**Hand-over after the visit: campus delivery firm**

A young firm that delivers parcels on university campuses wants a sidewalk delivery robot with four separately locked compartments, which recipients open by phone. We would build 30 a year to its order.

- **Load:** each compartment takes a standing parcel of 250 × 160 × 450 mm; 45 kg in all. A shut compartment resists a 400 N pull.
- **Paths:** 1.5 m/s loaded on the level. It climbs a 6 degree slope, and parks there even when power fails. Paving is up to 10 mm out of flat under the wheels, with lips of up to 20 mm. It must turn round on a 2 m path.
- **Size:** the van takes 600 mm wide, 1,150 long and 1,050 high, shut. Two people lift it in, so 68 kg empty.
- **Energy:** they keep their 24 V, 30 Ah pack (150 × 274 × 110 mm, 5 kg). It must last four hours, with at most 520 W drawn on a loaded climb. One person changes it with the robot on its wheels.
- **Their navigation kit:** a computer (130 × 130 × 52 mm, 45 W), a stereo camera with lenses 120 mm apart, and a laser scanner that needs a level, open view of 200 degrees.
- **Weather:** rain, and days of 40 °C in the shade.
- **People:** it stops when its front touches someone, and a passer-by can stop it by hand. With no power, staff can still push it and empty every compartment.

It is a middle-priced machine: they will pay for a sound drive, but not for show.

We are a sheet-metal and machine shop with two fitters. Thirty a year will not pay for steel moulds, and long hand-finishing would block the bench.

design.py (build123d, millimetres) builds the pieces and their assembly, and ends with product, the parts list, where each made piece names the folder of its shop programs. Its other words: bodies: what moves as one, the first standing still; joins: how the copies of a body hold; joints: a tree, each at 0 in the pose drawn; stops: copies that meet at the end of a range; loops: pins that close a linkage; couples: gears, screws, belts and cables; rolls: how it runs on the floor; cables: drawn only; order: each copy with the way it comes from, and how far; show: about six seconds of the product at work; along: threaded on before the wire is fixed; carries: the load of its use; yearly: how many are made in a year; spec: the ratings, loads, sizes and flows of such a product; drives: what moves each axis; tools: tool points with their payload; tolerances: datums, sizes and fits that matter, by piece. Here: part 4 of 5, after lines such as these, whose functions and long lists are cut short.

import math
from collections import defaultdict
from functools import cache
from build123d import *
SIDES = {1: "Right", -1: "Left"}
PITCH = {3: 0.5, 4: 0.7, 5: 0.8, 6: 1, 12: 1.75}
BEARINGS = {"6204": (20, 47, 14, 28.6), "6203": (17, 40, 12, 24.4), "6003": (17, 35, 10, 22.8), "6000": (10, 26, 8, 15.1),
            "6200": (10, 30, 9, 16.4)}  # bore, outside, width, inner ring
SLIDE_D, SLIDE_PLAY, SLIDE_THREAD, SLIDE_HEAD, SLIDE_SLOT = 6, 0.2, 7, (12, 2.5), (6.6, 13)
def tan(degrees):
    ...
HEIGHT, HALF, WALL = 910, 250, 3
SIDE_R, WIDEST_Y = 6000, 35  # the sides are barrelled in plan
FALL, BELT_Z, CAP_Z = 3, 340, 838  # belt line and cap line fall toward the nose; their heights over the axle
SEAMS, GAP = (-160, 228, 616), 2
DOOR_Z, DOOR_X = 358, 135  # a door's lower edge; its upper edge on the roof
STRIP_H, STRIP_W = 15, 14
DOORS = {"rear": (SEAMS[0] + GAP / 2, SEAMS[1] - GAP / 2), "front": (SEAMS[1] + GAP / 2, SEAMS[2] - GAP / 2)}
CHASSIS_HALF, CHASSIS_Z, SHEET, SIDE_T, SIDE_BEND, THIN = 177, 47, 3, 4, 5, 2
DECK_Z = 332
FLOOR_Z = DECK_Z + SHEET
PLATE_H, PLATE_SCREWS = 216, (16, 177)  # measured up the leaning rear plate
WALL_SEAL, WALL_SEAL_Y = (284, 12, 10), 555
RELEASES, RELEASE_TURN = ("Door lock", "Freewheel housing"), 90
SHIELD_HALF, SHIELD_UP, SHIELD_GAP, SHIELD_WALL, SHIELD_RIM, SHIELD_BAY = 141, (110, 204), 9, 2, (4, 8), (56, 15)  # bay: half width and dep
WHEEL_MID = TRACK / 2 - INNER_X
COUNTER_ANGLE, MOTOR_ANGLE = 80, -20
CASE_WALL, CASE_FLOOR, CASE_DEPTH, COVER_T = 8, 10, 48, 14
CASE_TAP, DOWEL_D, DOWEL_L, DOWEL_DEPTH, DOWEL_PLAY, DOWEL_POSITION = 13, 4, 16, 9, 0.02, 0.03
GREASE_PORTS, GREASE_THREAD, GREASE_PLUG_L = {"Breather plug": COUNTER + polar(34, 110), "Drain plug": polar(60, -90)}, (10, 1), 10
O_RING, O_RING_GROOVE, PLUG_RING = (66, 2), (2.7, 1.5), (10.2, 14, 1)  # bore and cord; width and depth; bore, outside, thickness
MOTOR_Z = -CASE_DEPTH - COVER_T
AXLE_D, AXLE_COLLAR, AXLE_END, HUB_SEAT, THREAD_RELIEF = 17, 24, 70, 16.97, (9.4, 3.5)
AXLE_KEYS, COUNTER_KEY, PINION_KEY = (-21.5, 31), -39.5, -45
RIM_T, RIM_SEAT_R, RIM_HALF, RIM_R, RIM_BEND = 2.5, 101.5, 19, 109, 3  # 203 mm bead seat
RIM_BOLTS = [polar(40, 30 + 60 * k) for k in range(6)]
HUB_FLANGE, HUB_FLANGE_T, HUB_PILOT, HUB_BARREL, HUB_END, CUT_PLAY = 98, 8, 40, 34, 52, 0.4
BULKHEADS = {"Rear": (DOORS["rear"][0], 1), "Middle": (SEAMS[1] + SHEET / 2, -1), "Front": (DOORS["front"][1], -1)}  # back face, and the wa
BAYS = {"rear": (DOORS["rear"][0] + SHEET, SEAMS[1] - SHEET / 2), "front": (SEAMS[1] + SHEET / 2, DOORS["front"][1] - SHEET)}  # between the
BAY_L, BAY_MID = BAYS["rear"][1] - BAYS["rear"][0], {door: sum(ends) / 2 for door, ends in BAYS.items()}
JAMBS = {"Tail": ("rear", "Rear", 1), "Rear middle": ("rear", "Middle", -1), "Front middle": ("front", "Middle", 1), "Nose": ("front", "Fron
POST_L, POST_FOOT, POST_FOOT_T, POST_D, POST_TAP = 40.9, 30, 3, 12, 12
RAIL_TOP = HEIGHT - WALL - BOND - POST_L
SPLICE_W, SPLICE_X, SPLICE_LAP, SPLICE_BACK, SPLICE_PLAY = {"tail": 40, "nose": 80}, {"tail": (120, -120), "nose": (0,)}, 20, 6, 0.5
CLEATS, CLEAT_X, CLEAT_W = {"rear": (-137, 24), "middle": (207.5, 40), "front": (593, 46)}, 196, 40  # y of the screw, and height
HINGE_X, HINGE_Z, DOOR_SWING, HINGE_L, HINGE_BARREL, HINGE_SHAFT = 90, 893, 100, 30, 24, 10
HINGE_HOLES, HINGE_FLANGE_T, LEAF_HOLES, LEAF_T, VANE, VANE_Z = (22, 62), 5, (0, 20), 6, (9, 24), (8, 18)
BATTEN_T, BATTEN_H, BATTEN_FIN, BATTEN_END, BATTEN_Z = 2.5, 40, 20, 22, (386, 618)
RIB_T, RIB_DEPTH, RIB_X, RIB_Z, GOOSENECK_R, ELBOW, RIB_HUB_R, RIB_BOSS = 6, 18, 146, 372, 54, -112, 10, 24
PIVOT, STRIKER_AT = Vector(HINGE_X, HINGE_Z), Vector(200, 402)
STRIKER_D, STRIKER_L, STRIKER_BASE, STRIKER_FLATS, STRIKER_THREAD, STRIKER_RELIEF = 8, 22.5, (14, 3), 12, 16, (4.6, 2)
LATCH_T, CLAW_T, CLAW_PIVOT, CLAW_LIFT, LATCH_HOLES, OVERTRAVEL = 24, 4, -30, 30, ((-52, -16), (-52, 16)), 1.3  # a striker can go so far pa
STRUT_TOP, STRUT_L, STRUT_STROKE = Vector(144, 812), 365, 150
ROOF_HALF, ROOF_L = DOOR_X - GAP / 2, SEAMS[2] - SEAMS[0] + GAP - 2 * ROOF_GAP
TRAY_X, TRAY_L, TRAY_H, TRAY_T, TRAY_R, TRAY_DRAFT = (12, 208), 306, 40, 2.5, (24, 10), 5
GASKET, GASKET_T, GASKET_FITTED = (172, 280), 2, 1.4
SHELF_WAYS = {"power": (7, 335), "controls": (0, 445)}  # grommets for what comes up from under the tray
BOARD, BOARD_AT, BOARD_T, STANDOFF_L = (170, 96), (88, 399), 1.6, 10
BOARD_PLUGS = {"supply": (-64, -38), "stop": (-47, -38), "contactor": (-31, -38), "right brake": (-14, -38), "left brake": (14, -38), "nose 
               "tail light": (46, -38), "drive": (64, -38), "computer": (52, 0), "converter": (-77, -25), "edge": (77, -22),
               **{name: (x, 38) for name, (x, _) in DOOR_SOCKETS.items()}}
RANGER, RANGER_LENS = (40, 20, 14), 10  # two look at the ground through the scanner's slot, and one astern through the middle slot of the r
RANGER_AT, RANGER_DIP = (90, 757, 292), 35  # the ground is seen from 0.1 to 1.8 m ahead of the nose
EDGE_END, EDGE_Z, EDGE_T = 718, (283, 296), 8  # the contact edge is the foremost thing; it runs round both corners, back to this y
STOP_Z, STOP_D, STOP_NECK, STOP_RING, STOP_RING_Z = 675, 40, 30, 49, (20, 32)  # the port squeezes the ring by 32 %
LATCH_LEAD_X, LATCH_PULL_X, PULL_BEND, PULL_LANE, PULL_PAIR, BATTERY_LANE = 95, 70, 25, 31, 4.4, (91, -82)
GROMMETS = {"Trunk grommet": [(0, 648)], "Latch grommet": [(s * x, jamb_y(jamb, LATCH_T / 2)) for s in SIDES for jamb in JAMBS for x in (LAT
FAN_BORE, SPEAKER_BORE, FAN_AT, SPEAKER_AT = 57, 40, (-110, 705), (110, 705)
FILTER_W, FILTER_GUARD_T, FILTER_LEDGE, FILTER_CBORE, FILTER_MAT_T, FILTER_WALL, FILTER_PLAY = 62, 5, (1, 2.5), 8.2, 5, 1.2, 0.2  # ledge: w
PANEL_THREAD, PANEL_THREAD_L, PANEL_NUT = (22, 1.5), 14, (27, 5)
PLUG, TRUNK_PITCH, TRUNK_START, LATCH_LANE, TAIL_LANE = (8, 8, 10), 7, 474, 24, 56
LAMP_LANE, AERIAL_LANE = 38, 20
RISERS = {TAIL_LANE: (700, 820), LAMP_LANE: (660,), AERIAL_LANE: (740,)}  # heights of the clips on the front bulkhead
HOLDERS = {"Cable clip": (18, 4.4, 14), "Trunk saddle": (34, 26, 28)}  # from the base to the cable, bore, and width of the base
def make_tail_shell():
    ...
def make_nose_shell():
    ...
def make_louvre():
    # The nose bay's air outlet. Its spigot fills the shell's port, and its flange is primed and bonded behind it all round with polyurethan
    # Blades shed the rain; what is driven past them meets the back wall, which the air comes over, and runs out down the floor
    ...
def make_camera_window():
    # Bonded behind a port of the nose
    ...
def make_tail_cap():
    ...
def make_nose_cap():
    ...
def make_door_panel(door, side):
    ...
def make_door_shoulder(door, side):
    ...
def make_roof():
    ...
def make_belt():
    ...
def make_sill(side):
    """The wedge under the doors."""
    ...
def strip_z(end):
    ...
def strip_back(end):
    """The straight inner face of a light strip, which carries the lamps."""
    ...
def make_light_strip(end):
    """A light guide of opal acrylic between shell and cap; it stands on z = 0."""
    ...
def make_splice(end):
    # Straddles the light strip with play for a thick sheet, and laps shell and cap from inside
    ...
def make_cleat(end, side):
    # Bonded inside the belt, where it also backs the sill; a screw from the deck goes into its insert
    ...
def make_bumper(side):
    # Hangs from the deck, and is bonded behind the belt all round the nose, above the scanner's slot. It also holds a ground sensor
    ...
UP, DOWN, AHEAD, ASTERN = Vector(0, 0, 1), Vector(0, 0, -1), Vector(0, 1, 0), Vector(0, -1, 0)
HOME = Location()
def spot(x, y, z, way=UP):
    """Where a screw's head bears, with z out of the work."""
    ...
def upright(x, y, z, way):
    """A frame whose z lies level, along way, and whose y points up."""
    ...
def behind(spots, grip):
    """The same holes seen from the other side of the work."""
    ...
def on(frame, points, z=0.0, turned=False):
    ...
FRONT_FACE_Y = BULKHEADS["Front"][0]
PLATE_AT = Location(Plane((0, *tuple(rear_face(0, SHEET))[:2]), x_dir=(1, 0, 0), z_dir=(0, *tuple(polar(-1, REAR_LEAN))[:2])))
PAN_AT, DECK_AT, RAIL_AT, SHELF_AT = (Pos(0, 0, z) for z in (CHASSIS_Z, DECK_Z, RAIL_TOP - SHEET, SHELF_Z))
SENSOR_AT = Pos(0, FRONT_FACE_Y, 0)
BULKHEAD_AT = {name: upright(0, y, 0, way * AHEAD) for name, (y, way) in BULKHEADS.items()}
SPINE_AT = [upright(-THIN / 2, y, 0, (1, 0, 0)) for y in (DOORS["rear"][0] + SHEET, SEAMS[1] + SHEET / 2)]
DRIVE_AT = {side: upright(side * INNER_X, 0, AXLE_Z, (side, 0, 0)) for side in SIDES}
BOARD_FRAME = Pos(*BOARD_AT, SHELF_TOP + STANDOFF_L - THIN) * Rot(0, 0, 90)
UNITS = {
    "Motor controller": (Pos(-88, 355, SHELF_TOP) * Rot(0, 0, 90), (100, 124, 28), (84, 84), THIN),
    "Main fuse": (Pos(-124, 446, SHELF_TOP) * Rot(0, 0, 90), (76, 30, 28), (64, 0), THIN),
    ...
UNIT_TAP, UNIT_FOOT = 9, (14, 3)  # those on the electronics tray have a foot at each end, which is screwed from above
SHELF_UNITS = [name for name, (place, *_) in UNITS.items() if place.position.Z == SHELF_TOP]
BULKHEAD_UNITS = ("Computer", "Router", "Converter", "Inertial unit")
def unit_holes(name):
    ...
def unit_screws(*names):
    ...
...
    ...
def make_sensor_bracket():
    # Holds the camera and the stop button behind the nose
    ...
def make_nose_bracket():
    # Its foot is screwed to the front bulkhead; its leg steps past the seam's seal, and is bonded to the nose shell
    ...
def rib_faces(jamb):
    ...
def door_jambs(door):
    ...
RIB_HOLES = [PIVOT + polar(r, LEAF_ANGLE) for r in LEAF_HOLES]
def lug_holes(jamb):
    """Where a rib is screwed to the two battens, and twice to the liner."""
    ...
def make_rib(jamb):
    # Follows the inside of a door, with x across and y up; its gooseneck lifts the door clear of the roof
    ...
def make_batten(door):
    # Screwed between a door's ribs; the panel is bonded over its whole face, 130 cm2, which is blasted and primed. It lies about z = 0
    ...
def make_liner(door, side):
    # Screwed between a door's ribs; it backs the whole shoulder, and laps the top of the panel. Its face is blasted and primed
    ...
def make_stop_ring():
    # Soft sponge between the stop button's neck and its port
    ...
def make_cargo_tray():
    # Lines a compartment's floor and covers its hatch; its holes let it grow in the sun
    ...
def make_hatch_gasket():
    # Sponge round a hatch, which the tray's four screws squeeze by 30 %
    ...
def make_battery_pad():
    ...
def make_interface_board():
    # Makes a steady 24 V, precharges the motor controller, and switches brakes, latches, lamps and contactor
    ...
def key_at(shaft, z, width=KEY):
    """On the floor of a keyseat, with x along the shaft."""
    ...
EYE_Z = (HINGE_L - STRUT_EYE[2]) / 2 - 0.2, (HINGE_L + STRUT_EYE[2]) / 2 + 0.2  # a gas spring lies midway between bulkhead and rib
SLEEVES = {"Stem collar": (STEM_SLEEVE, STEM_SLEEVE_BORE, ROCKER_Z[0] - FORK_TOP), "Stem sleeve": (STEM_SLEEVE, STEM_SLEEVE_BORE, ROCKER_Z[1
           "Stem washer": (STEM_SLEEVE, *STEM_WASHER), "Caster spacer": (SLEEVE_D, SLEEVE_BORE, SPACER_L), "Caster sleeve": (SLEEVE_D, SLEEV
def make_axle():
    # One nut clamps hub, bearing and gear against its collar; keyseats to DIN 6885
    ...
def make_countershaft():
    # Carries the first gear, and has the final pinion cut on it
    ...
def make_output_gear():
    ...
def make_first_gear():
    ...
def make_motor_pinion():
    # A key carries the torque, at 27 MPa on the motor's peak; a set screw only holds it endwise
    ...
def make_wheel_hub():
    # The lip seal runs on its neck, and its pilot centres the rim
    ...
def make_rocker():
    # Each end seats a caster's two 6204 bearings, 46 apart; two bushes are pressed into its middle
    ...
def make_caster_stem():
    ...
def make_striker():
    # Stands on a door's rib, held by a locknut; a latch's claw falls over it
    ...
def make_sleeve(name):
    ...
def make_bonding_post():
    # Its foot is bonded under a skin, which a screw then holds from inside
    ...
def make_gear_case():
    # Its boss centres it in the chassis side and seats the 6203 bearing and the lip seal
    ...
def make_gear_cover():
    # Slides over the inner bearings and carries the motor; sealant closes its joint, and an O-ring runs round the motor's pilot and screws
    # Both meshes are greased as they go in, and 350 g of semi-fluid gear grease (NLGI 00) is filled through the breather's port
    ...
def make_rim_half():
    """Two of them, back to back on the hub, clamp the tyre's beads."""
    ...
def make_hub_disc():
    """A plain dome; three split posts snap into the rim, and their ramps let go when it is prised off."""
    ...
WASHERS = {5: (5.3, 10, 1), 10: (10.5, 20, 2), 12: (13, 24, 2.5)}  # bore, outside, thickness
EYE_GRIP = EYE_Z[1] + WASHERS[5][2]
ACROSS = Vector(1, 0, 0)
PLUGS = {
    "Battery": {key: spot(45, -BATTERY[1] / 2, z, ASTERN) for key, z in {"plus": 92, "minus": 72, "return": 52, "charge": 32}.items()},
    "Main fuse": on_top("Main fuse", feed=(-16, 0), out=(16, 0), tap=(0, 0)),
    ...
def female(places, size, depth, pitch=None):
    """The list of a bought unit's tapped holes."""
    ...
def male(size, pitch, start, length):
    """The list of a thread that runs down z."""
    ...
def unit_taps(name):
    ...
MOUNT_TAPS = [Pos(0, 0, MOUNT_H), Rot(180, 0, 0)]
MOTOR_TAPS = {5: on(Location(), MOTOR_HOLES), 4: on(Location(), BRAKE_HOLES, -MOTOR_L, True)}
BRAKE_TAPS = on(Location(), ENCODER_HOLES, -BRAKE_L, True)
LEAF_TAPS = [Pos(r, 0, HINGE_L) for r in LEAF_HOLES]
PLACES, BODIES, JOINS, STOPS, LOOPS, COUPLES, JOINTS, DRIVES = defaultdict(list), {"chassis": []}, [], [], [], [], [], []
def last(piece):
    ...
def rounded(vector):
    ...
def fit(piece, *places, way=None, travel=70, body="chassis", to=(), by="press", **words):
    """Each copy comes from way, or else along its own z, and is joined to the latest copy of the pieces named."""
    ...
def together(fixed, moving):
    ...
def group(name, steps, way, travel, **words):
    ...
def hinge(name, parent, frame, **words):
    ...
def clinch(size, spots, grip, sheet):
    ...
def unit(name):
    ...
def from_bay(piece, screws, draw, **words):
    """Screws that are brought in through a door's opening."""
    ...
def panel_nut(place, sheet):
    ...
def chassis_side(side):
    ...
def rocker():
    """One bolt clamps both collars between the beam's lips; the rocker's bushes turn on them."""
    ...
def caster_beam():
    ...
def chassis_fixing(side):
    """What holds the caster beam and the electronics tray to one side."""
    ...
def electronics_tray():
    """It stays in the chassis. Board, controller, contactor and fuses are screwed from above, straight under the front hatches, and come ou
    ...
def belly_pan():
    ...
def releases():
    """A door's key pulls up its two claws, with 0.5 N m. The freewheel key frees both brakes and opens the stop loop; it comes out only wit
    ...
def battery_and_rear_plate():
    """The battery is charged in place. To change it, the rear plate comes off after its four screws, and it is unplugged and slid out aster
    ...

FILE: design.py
def deck():
    steps = fit("Deck", DECK_AT) + clinch(5, TRAY_SCREWS, TRAY_T + GASKET_FITTED + SHEET, "Deck") + unit("Scanner") + unit("Speaker")
    steps += fit("Filter guard", FILTER_AT) + fit("Button screw M4x35", *on(FILTER_AT, unit_holes("Fan"), FILTER_LEDGE[1]))
    steps += fit("Fan", UNITS["Fan"][0]) + fit("Locknut M4", *behind(unit_screws("Fan"), SHEET + UNITS["Fan"][1][2]))
    steps += fit("Filter mat", FILTER_AT * Pos(0, 0, FILTER_GUARD_T), travel=20) + fit("Filter cover", FILTER_AT, travel=20, to="Filter guard", by="snap")
    for name, points in GROMMETS.items():
        steps += fit(name, *on(DECK_AT, points), to="Deck", by="snap")
    for name, points in (("Cable clip", [(side * LATCH_LANE, y) for side in SIDES for y in (-60, 80, 190, 520)]), ("Trunk saddle", [(0, 490), (0, 600)])):
        steps += fit(name, *on(DECK_AT, points, turned=True), to="Deck", by="glue")
    steps += fit("Wall seal", *on(DECK_AT, [(0, WALL_SEAL_Y)], turned=True), to="Deck", by="glue")
    steps += fit("Hatch gasket", *(tray * Pos(0, 0, -GASKET_FITTED) for tray in TRAY_AT), to="Deck", by="glue")
    return group("deck", steps, UP, 120) + fit("Button screw M6x12", *both(deck_screw))


def copy_at(piece, jamb, side):
    """Of what every jamb has on either side."""
    return f"{piece}-{list(JAMBS).index(jamb) * len(SIDES) + list(SIDES).index(side) + 1}"


def latch_name(jamb, side):
    return f"{SIDES[side]} {jamb} latch".lower()


def door_name(door, side):
    return f"{SIDES[side].lower()} {door} door"


def bulkhead_screws(places, grip, short, long):
    """Into clinch nuts at the ends; through the middle bulkhead, with locknuts."""
    steps = []
    for bulkhead, jamb in BOLTED.items():
        spots = places[jamb]
        steps += fit(long, *spots) + fit("Locknut M5", *behind(spots, 2 * grip + SHEET)) if bulkhead == "Middle" else fit(short, *spots)
    return steps


def hinges_and_seals():
    steps = []
    for bulkhead in BULKHEADS:
        for side, name in SIDES.items():
            steps += fit(f"{name} {bulkhead.lower()} seal", HOME, way=ACROSS * side + UP, travel=40, to=f"{bulkhead} bulkhead", by="glue")
    for jamb, (door, _, way) in JAMBS.items():
        for side in SIDES:
            pivot = hinge_at(jamb, side)
            leaf = Location(Plane(pivot.position, x_dir=DOWN.rotate(Axis.Y, side * DOOR_SWING / 2), z_dir=AHEAD * way))
            steps += together(fit("Hinge housing", pivot), fit("Hinge leaf", leaf, body=door_name(door, side)))
    return steps + bulkhead_screws(HINGE_SCREWS, HINGE_FLANGE_T, "Button screw M5x10", "Button screw M5x20")


def latches():
    """Two to a door. Current or a pull cable lifts a claw, and its spring drops it."""
    steps = []
    for jamb, (*_, way) in JAMBS.items():
        for side in SIDES:
            place, claw = latch_at(jamb, side), latch_name(jamb, side)
            steps += together(fit("Latch", place, way=AHEAD * way), fit("Latch claw", place, body=claw))
            hinge(claw, "chassis", place * Pos(CLAW_PIVOT, 0, 0), range=[0, CLAW_LIFT])
            DRIVES.append({"joint": claw, "by": [last("Latch"), last("Latch claw")], "rated": 1.2, "peak": 1.8, "speed": 150})
    return steps + bulkhead_screws(LATCH_SCREWS, LATCH_T, "Cap screw M5x30", "Cap screw M5x60")


def body_frame():
    steps = fit("Middle bulkhead", BULKHEAD_AT["Middle"]) + fit("Spine", SPINE_AT[0], way=ASTERN) + fit("Spine", SPINE_AT[1], way=AHEAD)
    steps += fit("Rivet 4x7", *SPINE_JOINTS["Middle"])
    for name, way in (("Rear", ASTERN), ("Front", AHEAD)):
        piece, jamb = f"{name} bulkhead", BOLTED[name]
        nuts = fit(piece, BULKHEAD_AT[name]) + clinch(5, HINGE_SCREWS[jamb], HINGE_FLANGE_T + SHEET, piece) + clinch(5, LATCH_SCREWS[jamb], LATCH_T + SHEET, piece)
        nuts += clinch(5, STRUT_FEET[jamb], SHEET, piece)
        steps += group(piece.lower(), nuts, way, 70) + fit("Rivet 4x5", *SPINE_JOINTS[name])
    rail = fit("Roof rail", RAIL_AT) + unit("Antenna")
    rail += fit("Cable clip", *(Pos(TAIL_LANE, y + k * 75, RAIL_TOP) for y in BAY_MID.values() for k in (-1, 1)), to="Roof rail", by="glue")
    steps += hinges_and_seals() + group("roof rail", rail, UP, 70) + fit("Rivet 4x6", *RAIL_RIVETS)
    steps += fit("Cable clip", *(upright(x, FRONT_FACE_Y, z, AHEAD) for x, heights in RISERS.items() for z in heights), to="Front bulkhead", by="glue")
    button = fit("Stop button", STOP_AT) + fit("Stop ring", STOP_AT * Pos(0, 0, STOP_RING_Z[0]), way=ASTERN, travel=100, to="Stop button", by="glue")
    sensors = fit("Sensor bracket", SENSOR_AT) + clinch(5, SENSOR_SCREWS, SHEET + THIN, "Sensor bracket") + unit("Camera")
    sensors += group("stop button", button, AHEAD, 80) + panel_nut(STOP_AT, THIN)
    steps += group("sensor bracket", sensors, AHEAD, 70) + fit("Button screw M5x8", *SENSOR_SCREWS) + sum(map(unit, BULKHEAD_UNITS), [])
    return group("body frame", steps, UP, 80) + fit("Button screw M6x16", *both(body_bolts))


def belt():
    steps = fit("Belt", HOME)
    for end, side in CLEAT_SCREWS:
        piece = f"{SIDES[side]} {end} cleat"
        steps += group(piece.lower(), fit(piece, HOME) + fit("Insert M5", CLEAT_SCREWS[end, side] * Pos(0, 0, -2 * SHEET), to=piece), UP, 120)
        JOINS.append([last(piece), last("Belt"), "glue"])
    for side, name in SIDES.items():
        steps += fit(f"{name} sill", HOME, to=["Belt", f"{name} front cleat"], by="glue")
    for side, name in SIDES.items():
        piece, ranger = f"{name} bumper", Pos((side - 1) * RANGER_AT[0], 0, 0) * UNITS["Ground sensor"][0] * Rot(0, 0, 90 * (1 - side))
        bumper = fit(piece, HOME, to="Belt", by="glue") + fit("Insert M5", *(screw * Pos(0, 0, -SHEET) for screw in BUMPER_SCREWS[side]), to=piece)
        bumper += fit("Ground sensor", ranger, path=[rounded(Plane(ranger).z_dir * 2), (0, 0, -70)])
        steps += group(piece.lower(), bumper + fit("Button screw M4x10", *on(ranger, unit_holes("Ground sensor"), -SHEET, True), travel=40), UP, 120)
    steps += fit("Contact edge", HOME, way=AHEAD, to="Belt", by="glue")
    steps = group("belt", steps, DOWN, 380) + fit("Button screw M5x12", *BELT_CLAMPS, travel=25) + fit("Shoulder screw 6x6", *BELT_SLIDES, travel=25)
    steps += fit("Shoulder screw 6x3", *both(BUMPER_SCREWS.get), travel=25)
    for side, name in SIDES.items():
        for ends in DOORS.values():
            turn = math.degrees(math.asin((sum(ends) / 2 - WIDEST_Y) / (SIDE_R - WALL)))
            place = Pos(side * (HALF - SIDE_R), WIDEST_Y, 0) * Rot(0, 0, side * turn + 90 * (1 - side)) * Pos(SIDE_R - WALL, 0, 0)
            steps += fit("Deck seal", place * Pos(0, 0, FLOOR_Z), to="Deck", by="glue") + fit("Sill lip", place * Pos(0, 0, DOOR_Z - GAP), to=f"{name} sill", by="glue")
    return steps


def drive_wheel(side):
    body, axle = f"{SIDES[side].lower()} wheel", DRIVE_AT[side] * Rot(0, 0, COUNTER_ANGLE)
    middle, out = axle * Pos(0, 0, WHEEL_MID), ACROSS * side
    steps = fit("Key 5x25", axle * key_at(AXLE_D, AXLE_KEYS[1]), travel=20, body=body) + fit("Wheel hub", axle, travel=90, body=body)
    steps += fit("Washer M12", axle * Pos(0, 0, HUB_END), body=body) + fit("Locknut M12", axle * Pos(0, 0, HUB_END + WASHERS[12][2]), body=body)
    wheel = fit("Tyre", middle, body=body) + fit("Rim half", middle * Rot(0, 180, 0), body=body) + fit("Rim half", middle, body=body)
    steps += group(f"{body} with tyre", wheel, out, 90) + fit("Cap screw M6x14", *on(middle, RIM_BOLTS, RIM_T), body=body)
    return steps + fit("Hub disc", middle, body=body, to="Rim half", by="snap")


LAMP_AT = {end: upright(0, strip_back(end), strip_z(end) + STRIP_H / 2, way) for end, way in (("tail", AHEAD), ("nose", ASTERN))}


def end_cover(end):
    """Shell, light strip and cap, bonded into one over their splices."""
    name, inward = end.title(), Plane(LAMP_AT[end]).z_dir
    steps = fit(f"{name} shell", HOME) + fit(f"{name} light strip", Pos(0, 0, strip_z(end)), to=f"{name} shell", by="glue")
    steps += fit(f"{name} lamp tape", LAMP_AT[end], to=f"{name} light strip", by="glue") + fit(f"{name} cap", HOME, to=f"{name} light strip", by="glue")
    for x in SPLICE_X[end]:
        steps += fit(f"{name} splice", Pos(x, 0, 0), way=inward, to=[f"{name} shell", f"{name} cap"], by="glue")
    if end == "tail":
        steps += fit("Bonding post", *(screw * Pos(0, 0, -SHEET - POST_L) for screw in TAIL_SCREWS), to="Tail shell", by="glue")
        steps += fit("Tail stop button", TAIL_STOP_AT, travel=80) + panel_nut(TAIL_STOP_AT, WALL)
        return group(end, steps, (0, -1, tan(FALL)), 90) + from_bay("Button screw M5x10", TAIL_SCREWS, 70)
    for k, screw in enumerate(NOSE_SCREWS):
        place = Pos(0, FRONT_FACE_Y, screw.position.Z) * Rot(0, 180 * (screw.position.X < 0), 0)
        steps += group(f"nose bracket {k + 1}", fit("Nose bracket", place, to="Nose shell", by="glue") + clinch(5, [screw], SHEET + THIN, "Nose bracket"), inward, 70)
    steps += fit("Camera window", *map(window_at, SIDES), to="Nose shell", by="glue") + fit("Louvre", HOME, way=inward, to="Nose shell", by="glue")
    return group(end, steps, AHEAD, 220) + from_bay("Button screw M5x8", NOSE_SCREWS, 70)


def cargo_trays():
    steps = [step for place in TRAY_AT for step in fit("Cargo tray", place, path=[(0, 0, 50), (math.copysign(HALF, place.position.X), 0, 0)])]
    return steps + from_bay("Button screw M5x10", TRAY_SCREWS, 60)


def door_frame(door, side):
    """Two ribs, with two battens and a liner screwed between them; also the copies that the panel is bonded to."""
    body, jambs, carriers = door_name(door, side), door_jambs(door), []
    face = lambda jamb, point: spot(side * point.X, rib_faces(jamb)[0], point.Y, ASTERN * JAMBS[jamb][2])
    steps = together(*(fit(f"{jamb} rib", upright(0, sum(rib_faces(jamb)) / 2, 0, side * ASTERN), way=UP, body=body) for jamb in jambs))
    for jamb in jambs:
        steps += fit("Clinch nut M5", *behind([face(jamb, STRUT_TOP)], RIB_T), travel=12, body=body, to=f"{jamb} rib")
    strikers = [face(jamb, STRIKER_AT) for jamb in jambs]
    steps += fit("Striker", *strikers, body=body) + fit("Locknut M6", *behind(strikers, RIB_T), body=body)
    battens = [(f"{door.title()} batten", Pos(0, 0, z) * Rot(0, 90 * (1 - side), 0), [k]) for k, z in enumerate(BATTEN_Z)]
    for piece, place, holes in [*battens, (f"{SIDES[side]} {door} liner", HOME, [2, 3])]:
        screws = [face(jamb, lug_holes(jamb)[k]) for jamb in jambs for k in holes]
        inserted = fit(piece, place, body=body) + fit("Insert M5", *(screw * Pos(0, 0, -RIB_T) for screw in screws), body=body, to=piece)
        steps += group(f"{body} carrier {holes[0] + 1}", inserted, ACROSS * side + UP * (len(holes) > 1), 70) + fit("Button screw M5x12", *screws, body=body)
        carriers.append(last(piece))
    return steps, carriers


def opened():
    return {copy: (side * 2 * HALF, 0, 0) for side in SIDES for door in DOORS for copy in BODIES[door_name(door, side)]
            if not copy.startswith(("Hinge leaf", "Button screw M6x12"))}


def gas_spring(jamb, side):
    """The steps that hang it on a door's rib, and its two parts."""
    (door, _, way), foot = JAMBS[jamb], strut_foot(jamb, side)
    body, rod, tube = door_name(door, side), *(f"{SIDES[side]} {jamb} {part}".lower() for part in ("rod", "tube"))
    top = spot(side * STRUT_TOP.X, rib_faces(jamb)[0], STRUT_TOP.Y, ASTERN * way)
    low, high = (Pos((end * Pos(0, 0, sum(EYE_Z) / 2)).position) for end in (foot, top))
    hung = fit("Strut bush", top, body=body) + together(fit("Gas spring tube", high, way=ASTERN * way, body=tube), fit("Gas spring rod", low, body=rod))
    hung += fit("Washer M5", top * Pos(0, 0, EYE_Z[1]), body=body) + fit("Button screw M5x30", top * Pos(0, 0, EYE_GRIP), body=body)
    hinge(rod, "chassis", spot(*low.position, AHEAD))
    JOINTS.append({"name": tube, "type": "slide", "on": rod, "moves": tube, "at": rounded(low.position), "axis": rounded(UP)})
    LOOPS.append({"between": [tube, body], "at": rounded(high.position), "axis": rounded(AHEAD)})
    return hung, [last("Gas spring tube"), last("Gas spring rod")]


def gull_wing(door, side):
    """A door is built on the bench. A fixture holds its skins by vacuum, and the frame on them at its hinge holes and strikers, until the adhesive has cured."""
    name, body, out, jambs = f"{SIDES[side]} {door}", door_name(door, side), ACROSS * side, door_jambs(door)
    frame, carriers = door_frame(door, side)
    skins = fit(f"{name} panel", HOME, way=out, body=body) + fit(f"{name} shoulder", HOME, body=body, to=[f"{name} liner", f"{name} panel"], by="glue")
    JOINS.extend([last(f"{name} panel"), carrier, "glue"] for carrier in carriers)
    hung, springs = zip(*(gas_spring(jamb, side) for jamb in jambs))
    screws = [spot(side * hole.X, rib_faces(jamb)[1], hole.Y, AHEAD * JAMBS[jamb][2]) for jamb in jambs for hole in RIB_HOLES]
    seated = [last(f"{name} panel"), f"{SIDES[side]} {JAMBS[jambs[0]][1].lower()} seal-1"]
    # Unlatched, the gas springs lift the door and hold it open
    hinge(body, "chassis", upright(side * HINGE_X, BAY_MID[door], HINGE_Z, side * ASTERN), range=[0, DOOR_SWING],
          after={latch_name(jamb, side): CLAW_LIFT for jamb in jambs}, holds_by=springs[0])
    STOPS.extend({"joint": body, "at": at, "between": pair} for at, pair in ((0, seated), (DOOR_SWING, springs[0])))
    steps = group(body, frame + skins + sum(hung, []), out, 220, aside={copy_at("Latch claw", jamb, side): (0, 0, 15) for jamb in jambs})
    steps += from_bay("Button screw M6x12", screws, 20, body=body, aside=opened())
    for jamb, (_, rod) in zip(jambs, springs):
        foot = strut_foot(jamb, side)
        steps += fit("Strut bush", foot, way=(out + UP / 4).normalized(), travel=HALF, aside={**opened(), rod: (0, 8 * JAMBS[jamb][2], 0)})
        steps += from_bay("Washer M5", [foot * Pos(0, 0, EYE_Z[1])], 10, aside=opened())
    return steps


def doors():
    steps = [step for side in SIDES for door in BAYS for step in gull_wing(door, side)]
    for bulkhead, jamb in BOLTED.items():
        feet = [foot * Pos(0, 0, EYE_GRIP) for foot in STRUT_FEET[jamb]]
        steps += from_bay("Button screw M5x50" if bulkhead == "Middle" else "Button screw M5x30", feet, 60, aside=opened())
        if bulkhead == "Middle":
            steps += from_bay("Locknut M5", behind(feet, 2 * EYE_GRIP + SHEET), 20, aside=opened())
    return steps


def roof():
    under = Pos(0, SEAMS[1], HEIGHT - WALL)
    steps = fit("Roof", under) + fit("Bonding post", *(screw * Pos(0, 0, -SHEET - POST_L) for screw in ROOF_CLAMPS + ROOF_SLIDES), to="Roof", by="glue")
    edges = (Pos(side * ROOF_HALF, sum(ends) / 2, HEIGHT - WALL) * Rot(0, 0, 90 * (1 - side)) for side in SIDES for ends in DOORS.values())
    steps += fit("Side lip", *edges, way=DOWN, to="Roof", by="glue")
    steps += fit("End lip", *(under * Rot(0, 0, turn) * Pos(ROOF_L / 2, 0, 0) for turn in (90, 270)), way=DOWN, to="Roof", by="glue")
    return group("roof", steps, UP, 70) + from_bay("Button screw M5x10", ROOF_CLAMPS, 150) + from_bay("Shoulder screw 6x3", ROOF_SLIDES, 150)


def assembly_order():
    steps = chassis_side(1) + caster_beam() + electronics_tray() + chassis_fixing(1) + chassis_side(-1) + chassis_fixing(-1) + rocker()
    steps += deck() + body_frame() + belt() + releases() + drive_wheel(1) + drive_wheel(-1) + latches() + belly_pan() + battery_and_rear_plate()
    return steps + cargo_trays() + roof() + end_cover("tail") + end_cover("nose") + doors()


ORDER = assembly_order()

# ======== Harness
# Rails: the battery gives 24 V (29.4 V full) through the 40 A fuse. Through the contactor it feeds the motor controller (2 x 10 A, 2 x 25 A for seconds). Through the 10 A fuse
# and the key switch it feeds the interface board, which passes it to the latches (8 x 0.5 A) and to the converter (12 V, 8 A: computer, and through it router, scanner, camera,
# depth sensors, fan and speaker). The board makes a steady 24 V (2.5 A) for contactor, brakes and lamps, and 5 V. The charge socket goes to the battery's own protected port.
# A charger's plug ties the socket's third pole to minus; that pole goes to the motor controller's inhibit input, so that the robot cannot drive off on the cord.
# The motor controller drives both motors and reads their Hall sensors and encoders. It is set to 1.7 m/s ahead, 0.8 where the ground sensors see a lip over 10 mm, and 0.3 astern.
# The board's switches work the contactor, both brakes, the two latches of each door and both lamp tapes. Its inputs read the latches' switches (it drives only with all shut),
# the contact edge, the controller's bus and the contactor's mirror contact. It charges the bus through 22 ohms, and closes the contactor within 3 V, unless that is found welded.
# That charge comes from the contactor's input stud, by a core of the coil's cable and fuses of its own, so that nothing bridges the key switch.
# The tail's stop button is reached by two more cores of the tail lamp's lead.
# Both stop buttons and the freewheel lock's switch are in series with the coils of contactor, precharge relay and brakes, and with the controller's safe-torque-off input:
def plug(piece, key, copy=0, kind=None):
    return PLACES[piece][copy] * PLUGS[kind or piece][key] * Pos(0, 0, PLUG[2])


def board_plug(key, along=0, high=PLUG[2]):
    return BOARD_FRAME * Pos(*BOARD_PLUGS[key]) * Pos(along, 0, BOARD_T + high)


def lead(d, colour, start, end, *corners, radius=None):
    """A cable from plug to plug, by corners that are rounded to more than three diameters."""
    points, radius = [start.position, *map(Vector, corners), end.position], radius or 3.3 * d
    through = [(points[0], points[1] - points[0])]
    for a, b, c in zip(points, points[1:], points[2:]):
        before, after = (b - a).normalized(), (c - b).normalized()
        back = radius * tan(before.get_angle(after) / 2)
        through += [(b - before * back, before), (b + after * back, after)][back < 1:]
    through.append((points[-1], points[-1] - points[-2]))
    return {"d": d, "finish": f"{colour} rubber", "through": [["chassis", rounded(point), rounded(way.normalized())] for point, way in through]}


def pull(start, end, *corners):
    """A wire in a lined sheath of 4 mm."""
    return lead(4, "blue", start, end, *corners, radius=PULL_BEND)


def over(place, z):
    return place.position.X, place.position.Y, z


def level(start, end, z, *corners):
    """From above one place to above another at the height z, by corners (x, y)."""
    return [over(start, z), *((x, y, z) for x, y in corners), over(end, z)]


def arch(d, colour, start, end, z, *corners):
    """Between two upright plugs."""
    return lead(d, colour, start, end, *level(start, end, z, *corners))


def shelf_way(name, x, y):
    """A lane through a grommet of the electronics tray."""
    return Pos(*SHELF_WAYS[name]) * Pos(x, y)


def trunk(i, j, z):
    """A lane through the deck's grommet."""
    x, y = GROMMETS["Trunk grommet"][0]
    return x + i * TRUNK_PITCH, y + j * TRUNK_PITCH, z


def saddle_z(j):
    return DECK_Z - HOLDERS["Trunk saddle"][0] - j * TRUNK_PITCH


def forward(start, end, i, j, below, *above, duck=0):
    """From a plug on the tray by corners (x, y) under the deck, where it may duck under others, through the pan's notch, and up a lane of the trunk."""
    z = saddle_z(j)
    return lead(4, "black", start, end, over(start, z - duck), *((x, y, z - duck) for x, y in below), (i * TRUNK_PITCH, TRUNK_START, z), trunk(i, j, z),
                *(above or [trunk(i, j, end.position.Z)]))


def battery_lead(d, colour, key, lane, end, *corners):
    """It turns behind the battery, where it is unplugged, and runs forward beside it."""
    start, (x, y) = plug("Battery", key), BATTERY_LANE
    return lead(d, colour, start, end, *((*corner, start.position.Z) for corner in ((start.position.X, y), (x, y), (x, lane.position.Y))), *corners)

def panel_lead(colour, start, lane, end, z, *corners):
    """From a switch in the left side, up through the electronics tray."""
    return lead(4, colour, start, end, (start * Pos(0, 0, 16)).position, over(lane, start.position.Z), *level(lane, end, z, *corners))


def power_leads():
    def to_tray(d, colour, key, y, end, z, *corners):
        lane = shelf_way("power", 0, y)
        return battery_lead(d, colour, key, lane, end, over(lane, plug("Battery", key).position.Z), *level(lane, end, z, *corners))

    socket, inhibit, riser = plug("Charge socket", "charge"), plug("Charge socket", "inhibit"), shelf_way("power", -8, -5)
    return [
        to_tray(6, "red", "plus", 8, plug("Main fuse", "feed"), 268, (-30, 395)),
        to_tray(6, "black", "minus", 0, plug("Motor controller", "minus"), 257),
        to_tray(5, "black", "return", -8, board_plug("supply", -2.6), 236),
        battery_lead(5, "black", "charge", socket, socket, (socket * Pos(0, 0, socket.position.X - BATTERY_LANE[0])).position),
        lead(4, "grey", inhibit, plug("Motor controller", "inhibit"), (riser.position.X, inhibit.position.Y, inhibit.position.Z), over(riser, inhibit.position.Z),
             *level(riser, plug("Motor controller", "inhibit"), 250)),
        arch(6, "red", plug("Main fuse", "out"), plug("Contactor", "feed"), 286),
        arch(6, "red", plug("Contactor", "out"), plug("Motor controller", "plus"), 286),
        arch(5, "red", plug("Main fuse", "tap"), plug("Control fuse", "feed"), 268),
        panel_lead("red", plug("Main switch", "feed"), shelf_way("controls", -5, 8), plug("Control fuse", "out"), 246),
        panel_lead("red", plug("Main switch", "out"), shelf_way("controls", -7, -2), board_plug("supply", 2.6), 243, (25, 410), (75, 386)),
        panel_lead("black", plug("Freewheel housing", "switch"), shelf_way("controls", 5, -8), board_plug("stop", -2.5), 234, (30, 408), (100, 358)),
        arch(4, "black", board_plug("contactor"), plug("Contactor", "coil"), 283),
    ]


def drive_leads():
    controller = {key: plug("Motor controller", key) for key in PLUGS["Motor controller"]}
    return [
        arch(4, "grey", board_plug("drive"), controller["drive"], 250, (70, 404)),
        arch(7, "orange", controller["right_motor"], plug("Motor", "feed"), 290),
        arch(7, "orange", controller["left_motor"], plug("Motor", "feed", 1), 290),
        arch(4, "grey", controller["right_encoder"], plug("Encoder", "data"), 262),
        arch(4, "grey", controller["left_encoder"], plug("Encoder", "data", 1), 268, (-15, 230)),
        arch(4, "black", board_plug("right brake"), plug("Brake", "feed"), 278, (100, 365), (45, 210)),
        arch(4, "black", board_plug("left brake"), plug("Brake", "feed", 1), 289, (104, 390), (104, 260), (112, 190), (60, 0)),
    ]


def latch_leads():
    """Under the deck, along its clips where they run to the end bulkheads, and up through a grommet each."""
    clips, leads = DECK_Z - HOLDERS["Cable clip"][0], []
    for copy, (jamb, side) in enumerate((jamb, side) for jamb in JAMBS for side in SIDES):
        (door, _, way), feed = JAMBS[jamb], plug("Latch", "feed", copy)
        socket, riser = board_plug(door_name(door, side), -5 * way), Pos(side * LATCH_LEAD_X, feed.position.Y)
        lanes = [(side * LATCH_LANE, y) for y in {"Tail": (210, -100), "Nose": (500, 560)}.get(jamb, ())]
        lanes += [(-55, SEAMS[1])] * (jamb == "Rear middle" and side < 0)
        leads.append(lead(4, "black", socket, feed, *level(socket, riser, clips, *lanes), over(riser, feed.position.Z)))
    return leads


def release_cables():
    """From each door's lock a cable of its own runs to each of its latches, behind the electronics tray; two run from the freewheel lock to the brakes."""
    beside, cables = DECK_Z - PULL_BEND - 3, []
    lane = lambda side, *ys: [(side * PULL_LANE, y, beside) for y in ys]
    # The half of the lock's drum, the x of the first bend, the corners, and the height of the last bend under the deck
    routes = {
        ("Tail", 1): (1, 0, lane(1, 240, -110), beside),
        ("Tail", -1): (1, -PULL_LANE, lane(-1, 120, -110), beside),
        ("Rear middle", 1): (-1, 20, [], 270),
        ("Rear middle", -1): (-1, -LATCH_PULL_X, [], 240),
        ("Front middle", 1): (-1, -60, [], 200),
        ("Front middle", -1): (1, -91, [], 280),
        ("Nose", 1): (1, -50, [(PULL_LANE, 280, 150), (PULL_LANE, 280, 323), (PULL_LANE, 500, 323), *lane(1, 566)], beside),
        ("Nose", -1): (-1, -91, [(-88, 180, 190), *lane(-1, 235, 566)], beside),
    }
    for copy, ((jamb, side), (half, x, corners, z)) in enumerate(routes.items()):
        lock = plug("Door lock", "pull", list(LOCK_AT).index((JAMBS[jamb][0], side)))
        lock, latch = Pos(0, half * PULL_PAIR / 2, 0) * lock, plug("Latch", "pull", copy)
        riser = Pos(side * LATCH_PULL_X, latch.position.Y)
        cables.append(pull(lock, latch, (x, lock.position.Y, lock.position.Z), *corners, over(riser, z), over(riser, latch.position.Z)))
    for copy, (x, corner) in enumerate(((-50, (-15, 150, 284)), (-20, (8, 150, 284)))):
        lock, brake = Pos(0, (copy - 0.5) * PULL_PAIR, 0) * plug("Freewheel housing", "pull"), plug("Brake", "pull", copy)
        cables.append(pull(lock, brake, (x, lock.position.Y, lock.position.Z), corner, over(brake, corner[2])))
    return cables


def sensor_leads():
    """The rear sensor's lead hangs in a loop, so that the rear plate can be laid aside."""
    port, plate = {key: plug("Computer", key) for key in PLUGS["Computer"]}, lambda x, up, inward: (PLATE_AT * Pos(x, up, -inward)).position
    depth, edge = SHIELD_BAY[1] - RANGER[2] / 2, Pos(213, EDGE_END + 6, EDGE_Z[0])
    high, low, dip = saddle_z(-1), saddle_z(1), EDGE_Z[0] - 10
    leads = [
        lead(4, "grey", plug("Rear sensor", "data"), port["rear"], plate(46, PLATE_SCREWS[1], depth), plate(46, 40, depth), plate(76, 40, depth), (76, -85, 296), (0, 0, 296),
             (-TRUNK_PITCH, 100, high), trunk(-1, -1, high), trunk(-1, -1, port["rear"].position.Z)),
        lead(3, "black", edge, board_plug("edge"), over(edge, dip), (116, 690, dip), (TRUNK_PITCH, 625, low), (TRUNK_PITCH, TRUNK_START - 4, low),
             over(board_plug("edge"), low)),
        lead(4, "grey", plug("Inertial unit", "data"), port["inertial"], over(port["inertial"], plug("Inertial unit", "data").position.Z)),
    ]
    for copy, (side, name) in enumerate(SIDES.items()):
        sensor, end, i = plug("Ground sensor", "data", copy), port[name.lower()], 1 - copy
        leads.append(lead(4, "grey", sensor, end, (side * 42, sensor.position.Y, sensor.position.Z), (side * 42, 690, 284), trunk(i, 1, 284), trunk(i, 1, end.position.Z)))
    return leads


def nose_leads():
    """Each lamp's lead ends in a loop, so that its cover can be drawn off and unplugged."""
    stop, tail, nose = plug("Stop button", "loop"), plug("Tail lamp tape", "feed", kind="tail"), plug("Nose lamp tape", "feed", kind="nose")
    scanner, camera, antenna, aerial = plug("Scanner", "data"), plug("Camera", "data"), plug("Antenna", "data"), plug("Router", "antenna")
    port, clip = {key: plug("Computer", key) for key in PLUGS["Computer"]}, HOLDERS["Cable clip"][0]
    fan, speaker, rail, wall, behind_tail = plug("Fan", "feed"), plug("Speaker", "feed"), RAIL_TOP + clip, FRONT_FACE_Y + clip, SEAMS[0] - 12
    feed, supply = plug("Converter", "feed"), plug("Converter", "computer")
    loop = plug("Tail lamp tape", "stop", kind="tail")
    return [
        forward(board_plug("converter"), feed, 1, -1, [(65, 392), (TRUNK_PITCH, 405)], trunk(1, -1, 345), (TRUNK_PITCH, feed.position.Y, feed.position.Z), duck=10),
        lead(4, "black", supply, port["feed"], over(port["feed"], supply.position.Z)),
        lead(3, "black", plug("Tail stop button", "loop"), loop, (0, SEAMS[0] - 3, STOP_Z), (0, SEAMS[0] - 3, STOP_Z + 25), over(loop, 770)),
        forward(board_plug("computer", high=5), port["board"], -1, 0, [(65, 438), (-TRUNK_PITCH, 438)], duck=8),
        forward(board_plug("stop", 2.5), stop, 0, -1, [(65, 396), (0, 405)]),
        forward(board_plug("tail light"), tail, 1, 0, [(30, 441)], trunk(1, 0, 560), (TAIL_LANE, wall, 630), (TAIL_LANE, wall, rail), (TAIL_LANE, behind_tail, rail),
                (TAIL_LANE, behind_tail, 740), over(tail, 740)),
        forward(board_plug("nose light"), nose, 0, 0, [(25, 434)], trunk(0, 0, 590), (LAMP_LANE, wall, 640), (LAMP_LANE, wall, 850), (nose.position.X, 652, 850),
                (nose.position.X, 652, nose.position.Z)),
        lead(4, "grey", scanner, port["scanner"], trunk(-1, 1, scanner.position.Z), trunk(-1, 1, port["scanner"].position.Z)),
        lead(4, "grey", port["camera"], camera, over(port["camera"], 595), over(camera, 640)),
        arch(4, "grey", port["router"], plug("Router", "data"), 590, (-20, 670), (30, 670)),
        lead(3, "black", antenna, aerial, (AERIAL_LANE, wall, antenna.position.Z), (AERIAL_LANE, wall, 680), (AERIAL_LANE, wall - 10, 650), over(aerial, 590)),
        lead(3, "black", port["fan"], fan, (-56, FAN_AT[1], port["fan"].position.Z), (-56, FAN_AT[1], fan.position.Z)),
        lead(3, "black", port["speaker"], speaker, (-56, FAN_AT[1], port["speaker"].position.Z), (50, FAN_AT[1], port["speaker"].position.Z),
             (50, FAN_AT[1], speaker.position.Z)),
    ]


# ======== Pieces
def made(material, finish, *names):
    return {name: {"folder": name.lower().replace(" ", "_"), "material": material, "finish": finish} for name in names}


def bought(title, finish, material, grams, *names, **words):
    """One unit; with several names, its parts and their masses."""
    return {name: {"bought": title, "finish": finish, "material": material, "grams": mass, **words} for name, mass in zip(names, grams if len(names) > 1 else [grams])}


def boxed(name, title, grams, finish="#2a2c30 paint", material="aluminium"):
    threads = {} if name in SHELF_UNITS else {"threads": female(unit_taps(name), 4, UNIT_TAP)}
    return bought(title, finish, material, grams, name, **threads)


WHITE, CHARCOAL, BLACK = "#e4e6ec plastic", "#33363c plastic", "#17181b paint"
DOOR_NAMES = [f"{side} {door}" for side in SIDES.values() for door in DOORS]
SCREWS = {"Button screw": ("ISO7380", ("M3x6", "M4x6", "M4x8", "M4x10", "M4x35", "M5x8", "M5x10", "M5x12", "M5x20", "M5x30", "M5x50", "M6x12", "M6x16", "M10x20")),
          "Cap screw": ("ISO4762", ("M3x20", "M4x25", "M4x40", "M5x16", "M5x30", "M5x60", "M6x14")),
          "Locknut": ("ISO10511", ("M4", "M5", "M6", "M10", "M12")), "Washer": ("ISO7089", ("M5", "M10", "M12")), "Clinch nut": ("CLINCH", ("M4", "M5", "M6")),
          "Set screw": ("ISO4026", ("M4x5",)), "Hexagon bolt": ("ISO4017", ("M10x80", "M12x140")), "Rivet": ("RIVET", ("4x5", "4x6", "4x7"))}
PANEL_MALE = male(*PANEL_THREAD, 0, PANEL_THREAD_L)
PIECES = {
    **made("ASA", WHITE, "Tail shell", "Nose shell", "Right sill", "Left sill", *(f"{name} panel" for name in DOOR_NAMES)),
    **made("ASA", CHARCOAL, "Tail cap", "Nose cap", "Roof", *(f"{name} shoulder" for name in DOOR_NAMES)),
    **made("ASA", "#1c1d21 plastic", "Belt"),
    **made("acrylic", "#c8f0ff plastic", "Tail light strip", "Nose light strip"),
    **made("acrylic", "clear", "Camera window"),
    **made("PA12", "#26282c plastic", "Hub disc", "Tail splice", "Nose splice", *(f"{side} {end} cleat" for side in SIDES.values() for end in CLEATS),
           *(f"{door.title()} batten" for door in DOORS), *(f"{name} liner" for name in DOOR_NAMES), "Right bumper", "Left bumper", "Splash shield", "Battery stop", "Louvre"),
    **made("ABS", "grey plastic", "Cargo tray"),
    **made("foam", "black rubber", "Battery pad", "Stop ring", "Hatch gasket", "Wall seal"),
    **made("aluminium 5052-H32", BLACK, "Right chassis side", "Left chassis side", "Belly pan", "Rear plate", "Rim half"),
    **made("aluminium 5052-H32", "aluminium", "Deck", "Spine", "Roof rail", "Battery strap", "Electronics tray", "Sensor bracket", "Nose bracket",
           *(f"{name} bulkhead" for name in BULKHEADS)),
    **made("mild steel S235", BLACK, "Fork crown", "Fork leg"),
    **made("structural steel S355", BLACK, "Caster beam", "Beam end"),
    **made("aluminium 6061-T6", "#24262a paint", "Gear case", "Gear cover", "Rocker"),
    **made("aluminium 6061-T6", "aluminium", "Bonding post", *(f"{jamb} rib" for jamb in JAMBS)),
    **made("alloy steel 42CrMo4", "zinc steel", "Axle", "Wheel hub", "Caster stem"),
    **made("case-hardening steel 16MnCr5", "steel", "Countershaft", "Output gear", "First gear", "Motor pinion"),
    **made("stainless steel 303", "stainless steel", "Striker", "Pivot collar", "Strut bush", *SLEEVES),
    **made("FR4", "green", "Interface board"),
    **{f"{kind} {size}": {"bought": f"{norm} {size}", "finish": "aluminium" if kind == "Rivet" else "stainless steel"} for kind,
       (norm, sizes) in SCREWS.items() for size in sizes},
    **{f"Bearing {size} {ring} ring": {"bought": f"BEARING {size}"} for size in BEARINGS for ring in ("inner", "outer")},
    "Black screw M5x10": {"bought": "ISO7380 M5x10", "finish": "blackened steel"},
    "Dowel": {"bought": f"ISO2338 {DOWEL_D}x{DOWEL_L}"},
    "Standoff": {"bought": f"STANDOFF M3x{STANDOFF_L}"},
    "Insert M5": {"bought": "INSERT M5x8"},
    "O-ring": {"bought": "ORING {}x{}".format(*O_RING), "material": "rubber NBR"},
    **bought("sealing ring DIN 7603 A 10 x 14 x 1", "copper", "copper", 0.6, "Sealing ring"),
    **bought("parallel key DIN 6885 A 5 x 5 x 25", "steel", "steel", 4.7, "Key 5x25"),
    **bought("parallel key DIN 6885 A 5 x 5 x 10", "steel", "steel", 1.8, "Key 5x10"),
    **bought("parallel key DIN 6885 A 2 x 2 x 20", "steel", "steel", 0.6, "Key 2x20"),
    **bought("shoulder screw M5, shoulder 6 x 3.2", "stainless steel", "stainless steel 304", 4, "Shoulder screw 6x3", threads=male(5, PITCH[5], -SHEET, SLIDE_THREAD)),
    **bought("shoulder screw M5, shoulder 6 x 6.2", "stainless steel", "stainless steel 304", 4.5, "Shoulder screw 6x6", threads=male(5, PITCH[5], -2 * SHEET, SLIDE_THREAD)),
    **bought("breather plug M10 x 1", "brass", "brass", 16, "Breather plug", threads=male(*GREASE_THREAD, 0, GREASE_PLUG_L)),
    **bought("screw plug DIN 908 M10 x 1", "zinc steel", "steel", 9, "Drain plug", threads=male(*GREASE_THREAD, 0, GREASE_PLUG_L)),
    **bought("flanged plain bush 20 x 23 x 21.5, steel-backed PTFE", "zinc steel", "steel", 19, "Flanged bush"),
    **bought("radial lip seal 28 x 38 x 7 NBR", "black rubber", "rubber NBR", 8, "Lip seal"),
    **bought("foam-filled tyre 12.5 x 2.25, block tread", "#8b8e94 rubber", "rubber", 1700, "Tyre"),
    **bought("caster wheel 150 x 45, soft polyurethane tyre (200 N/mm) on nylon", "#202125 plastic", "PA6", (170, 380), "Caster rim", "Caster tyre"),
    **bought("brushless motor 24 V 180 W 3000 rpm with Hall sensors, IP65, double shaft with keyway and oil seal", "#34373c paint", "steel", (1500, 600), "Motor", "Motor rotor"),
    **bought("spring-applied brake 24 V 11 W, 1 N m, enclosed IP65, with cable release", "blackened steel", "steel", (620, 60), "Brake", "Brake disc"),
    **bought("incremental encoder 5 V, 1024 lines, IP65", "black plastic", "PC", (25, 5), "Encoder", "Code disc"),
    **bought("flanged pivot hinge with plain bearing and end stops", "zinc steel", "steel", (95, 35), "Hinge housing", "Hinge leaf"),
    **bought("gas spring 4/12, 30 N, 365 long, stroke 150, damped over the whole stroke to 50 mm/s, with eyes", "#17181b paint", "steel", (70, 28), "Gas spring tube", "Gas spring rod"),
    **bought("electric slam latch actuator 24 V (20 to 30) 0.4 A with closed switch and cable release", "zinc steel", "steel", (150, 13), "Latch", "Latch claw"),
    **bought("quarter-turn key lock 22 mm with drum for two cables and return spring", "chrome", "zinc", (75, 15), "Door lock", "Lock barrel"),
    **bought("quarter-turn key lock 22 mm with drum for two cables, detent, captive key and normally closed switch 24 V 2 A", "chrome", "zinc", (85, 15),
             "Freewheel housing", "Freewheel barrel"),
    **bought("sealed lithium battery pack 24 V 30 Ah with protection board, thermistor and fused charging port", "#2a4f8f plastic", "ABS", 5000, "Battery"),
    **bought("rubber mount 15 x 15, M4 both ends", "black rubber", "rubber NR", 7, "Rubber mount", threads=female(MOUNT_TAPS, 4, 5.5)),
    **bought("emergency stop button 22 mm, 24 V 6 A, normally closed", "#c0281e plastic", "PA6", 60, "Stop button", threads=PANEL_MALE),
    **bought("shallow emergency stop button 22 mm, 20 deep, 24 V 6 A, normally closed", "#c0281e plastic", "PA6", 45, "Tail stop button", threads=PANEL_MALE),
    **bought("key switch 22 mm, 32 V 10 A", "black plastic", "PA6", 70, "Main switch", threads=PANEL_MALE),
    **bought("sealed charge socket 22 mm, 29.4 V 5 A, 3 poles", "black plastic", "PA6", 30, "Charge socket", threads=PANEL_MALE),
    **bought("panel nut M22 x 1.5", "brass", "brass", 10, "Panel nut", threads=female([Pos(0, 0, PANEL_NUT[1])], PANEL_THREAD[0], PANEL_NUT[1], PANEL_THREAD[1])),
    **bought("LED tape 24 V 4 W, 380 long, with a four-way connector block that passes two ways on", "white plastic", "PET", 14, "Tail lamp tape"),
    **bought("LED tape 24 V 3 W, 250 long", "white plastic", "PET", 10, "Nose lamp tape"),
    **bought("grommet for a 36 mm hole", "black rubber", "rubber EPDM", 3, "Trunk grommet"),
    **bought("grommet for a 36 mm hole in 2 mm sheet", "black rubber", "rubber EPDM", 3, "Tray grommet"),
    **bought("sealing grommet for a 14 mm hole and a 4 mm cable", "black rubber", "rubber EPDM", 1.5, "Latch grommet"),
    **bought("self-adhesive EPDM lip strip 18 x 1.5, 372 long", "black rubber", "rubber EPDM", 12, "Sill lip"),
    **bought("self-adhesive EPDM lip strip 18 x 1.5 for a roof edge, 372 long", "black rubber", "rubber EPDM", 12, "Side lip"),
    **bought("self-adhesive EPDM lip strip 19 x 1.5, 216 long", "black rubber", "rubber EPDM", 7, "End lip"),
    **bought("self-adhesive EPDM sponge strip 14 x 8, 372 long", "black rubber", "foam", 6, "Deck seal"),
    **{f"{side} {name.lower()} seal": {"bought": f"EPDM edge seal with twin hollow beads for 3 mm sheet, cut for the {side.lower()} of the {name.lower()} bulkhead",
                                       "finish": "black rubber", "material": "rubber EPDM", "grams": 50} for side in SIDES.values() for name in BULKHEADS},
    **bought("self-adhesive stand-off cable clip 4 mm", "white plastic", "PA6", 1, "Cable clip"),
    **bought("self-adhesive wire saddle 26 mm", "white plastic", "PA6", 3, "Trunk saddle"),
    **bought("fan 12 V 2 W, 60 x 60 x 20, with finger guard", "black plastic", "PBT", 50, "Fan"),
    **bought("fan filter guard for a 60 mm fan, holes 50 apart", "black plastic", "PA6", 6, "Filter guard"),
    **bought("washable fan filter mat 62 x 62 x 5, open-cell polyurethane foam, 45 ppi", "black rubber", "foam", 0.6, "Filter mat"),
    **bought("snap-on fan filter retainer for a 60 mm fan", "black plastic", "PA6", 6, "Filter cover"),
    **boxed("Motor controller", "potted two-channel brushless motor controller 24 V (20 to 36), 2 x 25 A peak, with safe-torque-off and charger inhibit inputs", 450),
    **boxed("Converter", "DC-DC converter 24 V (18 to 36) to 12 V 100 W", 220),
    **boxed("Inertial unit", "inertial measurement sensor 5 V, USB", 25),
    **boxed("Main fuse", "fuse holder with 40 A 32 V fuse", 60, "black plastic", "PA6"),
    **boxed("Control fuse", "fuse holder with 10 A 32 V fuse", 25, "black plastic", "PA6"),
    **boxed("Contactor", "contactor 80 A with mirror contact, coil 24 V 4 W", 330, "black plastic", "PA6"),
    **boxed("Ground sensor", "time-of-flight depth sensor 5 V 0.5 W, 60 x 60 degrees, 4 m, IP67, USB", 20, "black plastic", "PC"),
    **boxed("Rear sensor", "time-of-flight depth sensor 5 V 0.5 W, 60 x 60 degrees, 4 m, IP67, USB", 20, "black plastic", "PC"),
    **bought("self-adhesive safety contact edge 13 x 10, 510 long, for corners of 85 mm radius, with 8.2 kilohm end resistor", "black rubber", "rubber EPDM", 53, "Contact edge"),
    **boxed("Scanner", "laser scanner 12 V 4 W, 270 degrees, 10 m", 220, "black plastic", "PC"),
    **boxed("Speaker", "loudspeaker 8 ohm 3 W", 70, "black plastic", "ABS"),
    **boxed("Computer", "compact computer 12 V 45 W", 900),
    **boxed("Router", "4G router 12 V 5 W", 250),
    **boxed("Camera", "stereo camera 5 V 2 W, USB", 160),
    **boxed("Antenna", "4G and satellite antenna", 110, "black plastic", "ABS"),
}
PIECES["Motor"]["threads"] = [thread for size, places in MOTOR_TAPS.items() for thread in female(places, size, UNIT_TAP)]
PIECES["Gear cover"]["threads"] = female(on(Location(), GREASE_PORTS.values(), MOTOR_Z, True), GREASE_THREAD[0], COVER_T, GREASE_THREAD[1])
PIECES["Caster tyre"].update(finish="#5a5d63 rubber", material="TPU")
PIECES["Brake"]["threads"] = female(BRAKE_TAPS, 3, 6)
PIECES["Hinge leaf"]["threads"] = female(LEAF_TAPS[:1], 6, LEAF_T + 2) + female(LEAF_TAPS[1:], 6, LEAF_T)
PIECES["Striker"]["threads"] = male(6, PITCH[6], -STRIKER_RELIEF[1], STRIKER_THREAD - STRIKER_RELIEF[1])
for name in RELEASES:
    PIECES[name]["threads"] = PANEL_MALE

if __name__ == "__main__":
    assembly = Compound(children=[
        *[at * make_tail_shell() for at in PLACES["Tail shell"]],  # Tail shell
        *[at * make_nose_shell() for at in PLACES["Nose shell"]],  # Nose shell
        *[at * make_tail_cap() for at in PLACES["Tail cap"]],  # Tail cap
        *[at * make_nose_cap() for at in PLACES["Nose cap"]],  # Nose cap
        *[at * make_roof() for at in PLACES["Roof"]],  # Roof
        *[at * make_belt() for at in PLACES["Belt"]],  # Belt
        *[at * make_camera_window() for at in PLACES["Camera window"]],  # Camera window
        *[at * make_louvre() for at in PLACES["Louvre"]],  # Louvre
        *[at * make_stop_ring() for at in PLACES["Stop ring"]],  # Stop ring
        *[at * make_light_strip("tail") for at in PLACES["Tail light strip"]],  # Tail light strip
        *[at * make_light_strip("nose") for at in PLACES["Nose light strip"]],  # Nose light strip
        *[at * make_splice("tail") for at in PLACES["Tail splice"]],  # Tail splice
        *[at * make_splice("nose") for at in PLACES["Nose splice"]],  # Nose splice
        *[at * make_sill(1) for at in PLACES["Right sill"]],  # Right sill
        *[at * make_door_panel("rear", 1) for at in PLACES["Right rear panel"]],  # Right rear panel
        *[at * make_door_shoulder("rear", 1) for at in PLACES["Right rear shoulder"]],  # Right rear shoulder
        *[at * make_door_panel("front", 1) for at in PLACES["Right front panel"]],  # Right front panel
        *[at * make_door_shoulder("front", 1) for at in PLACES["Right front shoulder"]],  # Right front shoulder
        *[at * make_cleat("rear", 1) for at in PLACES["Right rear cleat"]],  # Right rear cleat
        *[at * make_cleat("middle", 1) for at in PLACES["Right middle cleat"]],  # Right middle cleat
        *[at * make_cleat("front", 1) for at in PLACES["Right front cleat"]],  # Right front cleat
        *[at * make_bumper(1) for at in PLACES["Right bumper"]],  # Right bumper
        *[at * make_chassis_side(1) for at in PLACES["Right chassis side"]],  # Right chassis side
        *[at * make_sill(-1) for at in PLACES["Left sill"]],  # Left sill
        *[at * make_door_panel("rear", -1) for at in PLACES["Left rear panel"]],  # Left rear panel
        *[at * make_door_shoulder("rear", -1) for at in PLACES["Left rear shoulder"]],  # Left rear shoulder
        *[at * make_door_panel("front", -1) for at in PLACES["Left front panel"]],  # Left front panel
        *[at * make_door_shoulder("front", -1) for at in PLACES["Left front shoulder"]],  # Left front shoulder
        *[at * make_cleat("rear", -1) for at in PLACES["Left rear cleat"]],  # Left rear cleat
        *[at * make_cleat("middle", -1) for at in PLACES["Left middle cleat"]],  # Left middle cleat
        *[at * make_cleat("front", -1) for at in PLACES["Left front cleat"]],  # Left front cleat
        *[at * make_bumper(-1) for at in PLACES["Left bumper"]],  # Left bumper
        *[at * make_chassis_side(-1) for at in PLACES["Left chassis side"]],  # Left chassis side
        *[at * make_rear_plate() for at in PLACES["Rear plate"]],  # Rear plate
        *[at * make_splash_shield() for at in PLACES["Splash shield"]],  # Splash shield
        *[at * make_battery_stop() for at in PLACES["Battery stop"]],  # Battery stop
        *[at * make_belly_pan() for at in PLACES["Belly pan"]],  # Belly pan
        *[at * make_caster_beam() for at in PLACES["Caster beam"]],  # Caster beam
        *[at * make_beam_end() for at in PLACES["Beam end"]],  # Beam end
        *[at * make_fork_crown() for at in PLACES["Fork crown"]],  # Fork crown
        *[at * make_fork_leg() for at in PLACES["Fork leg"]],  # Fork leg
        *[at * make_deck() for at in PLACES["Deck"]],  # Deck
        *[at * make_spine() for at in PLACES["Spine"]],  # Spine
        *[at * make_roof_rail() for at in PLACES["Roof rail"]],  # Roof rail
        *[at * make_battery_strap() for at in PLACES["Battery strap"]],  # Battery strap
        *[at * make_battery_pad() for at in PLACES["Battery pad"]],  # Battery pad
        *[at * make_electronics_tray() for at in PLACES["Electronics tray"]],  # Electronics tray
        *[at * make_interface_board() for at in PLACES["Interface board"]],  # Interface board
        *[at * make_sensor_bracket() for at in PLACES["Sensor bracket"]],  # Sensor bracket
        *[at * make_nose_bracket() for at in PLACES["Nose bracket"]],  # Nose bracket
        *[at * make_cargo_tray() for at in PLACES["Cargo tray"]],  # Cargo tray
        *[at * make_hatch_gasket() for at in PLACES["Hatch gasket"]],  # Hatch gasket
        *[at * make_wall_seal() for at in PLACES["Wall seal"]],  # Wall seal
        *[at * make_batten("rear") for at in PLACES["Rear batten"]],  # Rear batten
        *[at * make_batten("front") for at in PLACES["Front batten"]],  # Front batten
        *[at * make_liner("rear", 1) for at in PLACES["Right rear liner"]],  # Right rear liner
        *[at * make_liner("front", 1) for at in PLACES["Right front liner"]],  # Right front liner
        *[at * make_liner("rear", -1) for at in PLACES["Left rear liner"]],  # Left rear liner
        *[at * make_liner("front", -1) for at in PLACES["Left front liner"]],  # Left front liner
        *[at * make_sleeve("Strut bush") for at in PLACES["Strut bush"]],  # Strut bush
        *[at * make_striker() for at in PLACES["Striker"]],  # Striker
        *[at * make_bonding_post() for at in PLACES["Bonding post"]],  # Bonding post
        *[at * make_gear_case() for at in PLACES["Gear case"]],  # Gear case
        *[at * make_gear_cover() for at in PLACES["Gear cover"]],  # Gear cover
        *[at * make_axle() for at in PLACES["Axle"]],  # Axle
        *[at * make_countershaft() for at in PLACES["Countershaft"]],  # Countershaft
        *[at * make_output_gear() for at in PLACES["Output gear"]],  # Output gear
        *[at * make_first_gear() for at in PLACES["First gear"]],  # First gear
        *[at * make_motor_pinion() for at in PLACES["Motor pinion"]],  # Motor pinion
        *[at * make_wheel_hub() for at in PLACES["Wheel hub"]],  # Wheel hub
        *[at * make_rim_half() for at in PLACES["Rim half"]],  # Rim half
        *[at * make_hub_disc() for at in PLACES["Hub disc"]],  # Hub disc
        *[at * make_rocker() for at in PLACES["Rocker"]],  # Rocker
        *[at * make_sleeve("Pivot collar") for at in PLACES["Pivot collar"]],  # Pivot collar
        *[at * make_caster_stem() for at in PLACES["Caster stem"]],  # Caster stem
        *[at * make_sleeve("Stem collar") for at in PLACES["Stem collar"]],  # Stem collar
        *[at * make_sleeve("Stem washer") for at in PLACES["Stem washer"]],  # Stem washer
        *[at * make_sleeve("Stem sleeve") for at in PLACES["Stem sleeve"]],  # Stem sleeve
        *[at * make_sleeve("Caster spacer") for at in PLACES["Caster spacer"]],  # Caster spacer
        *[at * make_sleeve("Caster sleeve") for at in PLACES["Caster sleeve"]],  # Caster sleeve
        *[at * make_bulkhead("Rear") for at in PLACES["Rear bulkhead"]],  # Rear bulkhead
        *[at * make_bulkhead("Middle") for at in PLACES["Middle bulkhead"]],  # Middle bulkhead
        *[at * make_bulkhead("Front") for at in PLACES["Front bulkhead"]],  # Front bulkhead
        *[at * make_rib("Tail") for at in PLACES["Tail rib"]],  # Tail rib
        *[at * make_rib("Rear middle") for at in PLACES["Rear middle rib"]],  # Rear middle rib
        *[at * make_rib("Front middle") for at in PLACES["Front middle rib"]],  # Front middle rib
        *[at * make_rib("Nose") for at in PLACES["Nose rib"]],  # Nose rib
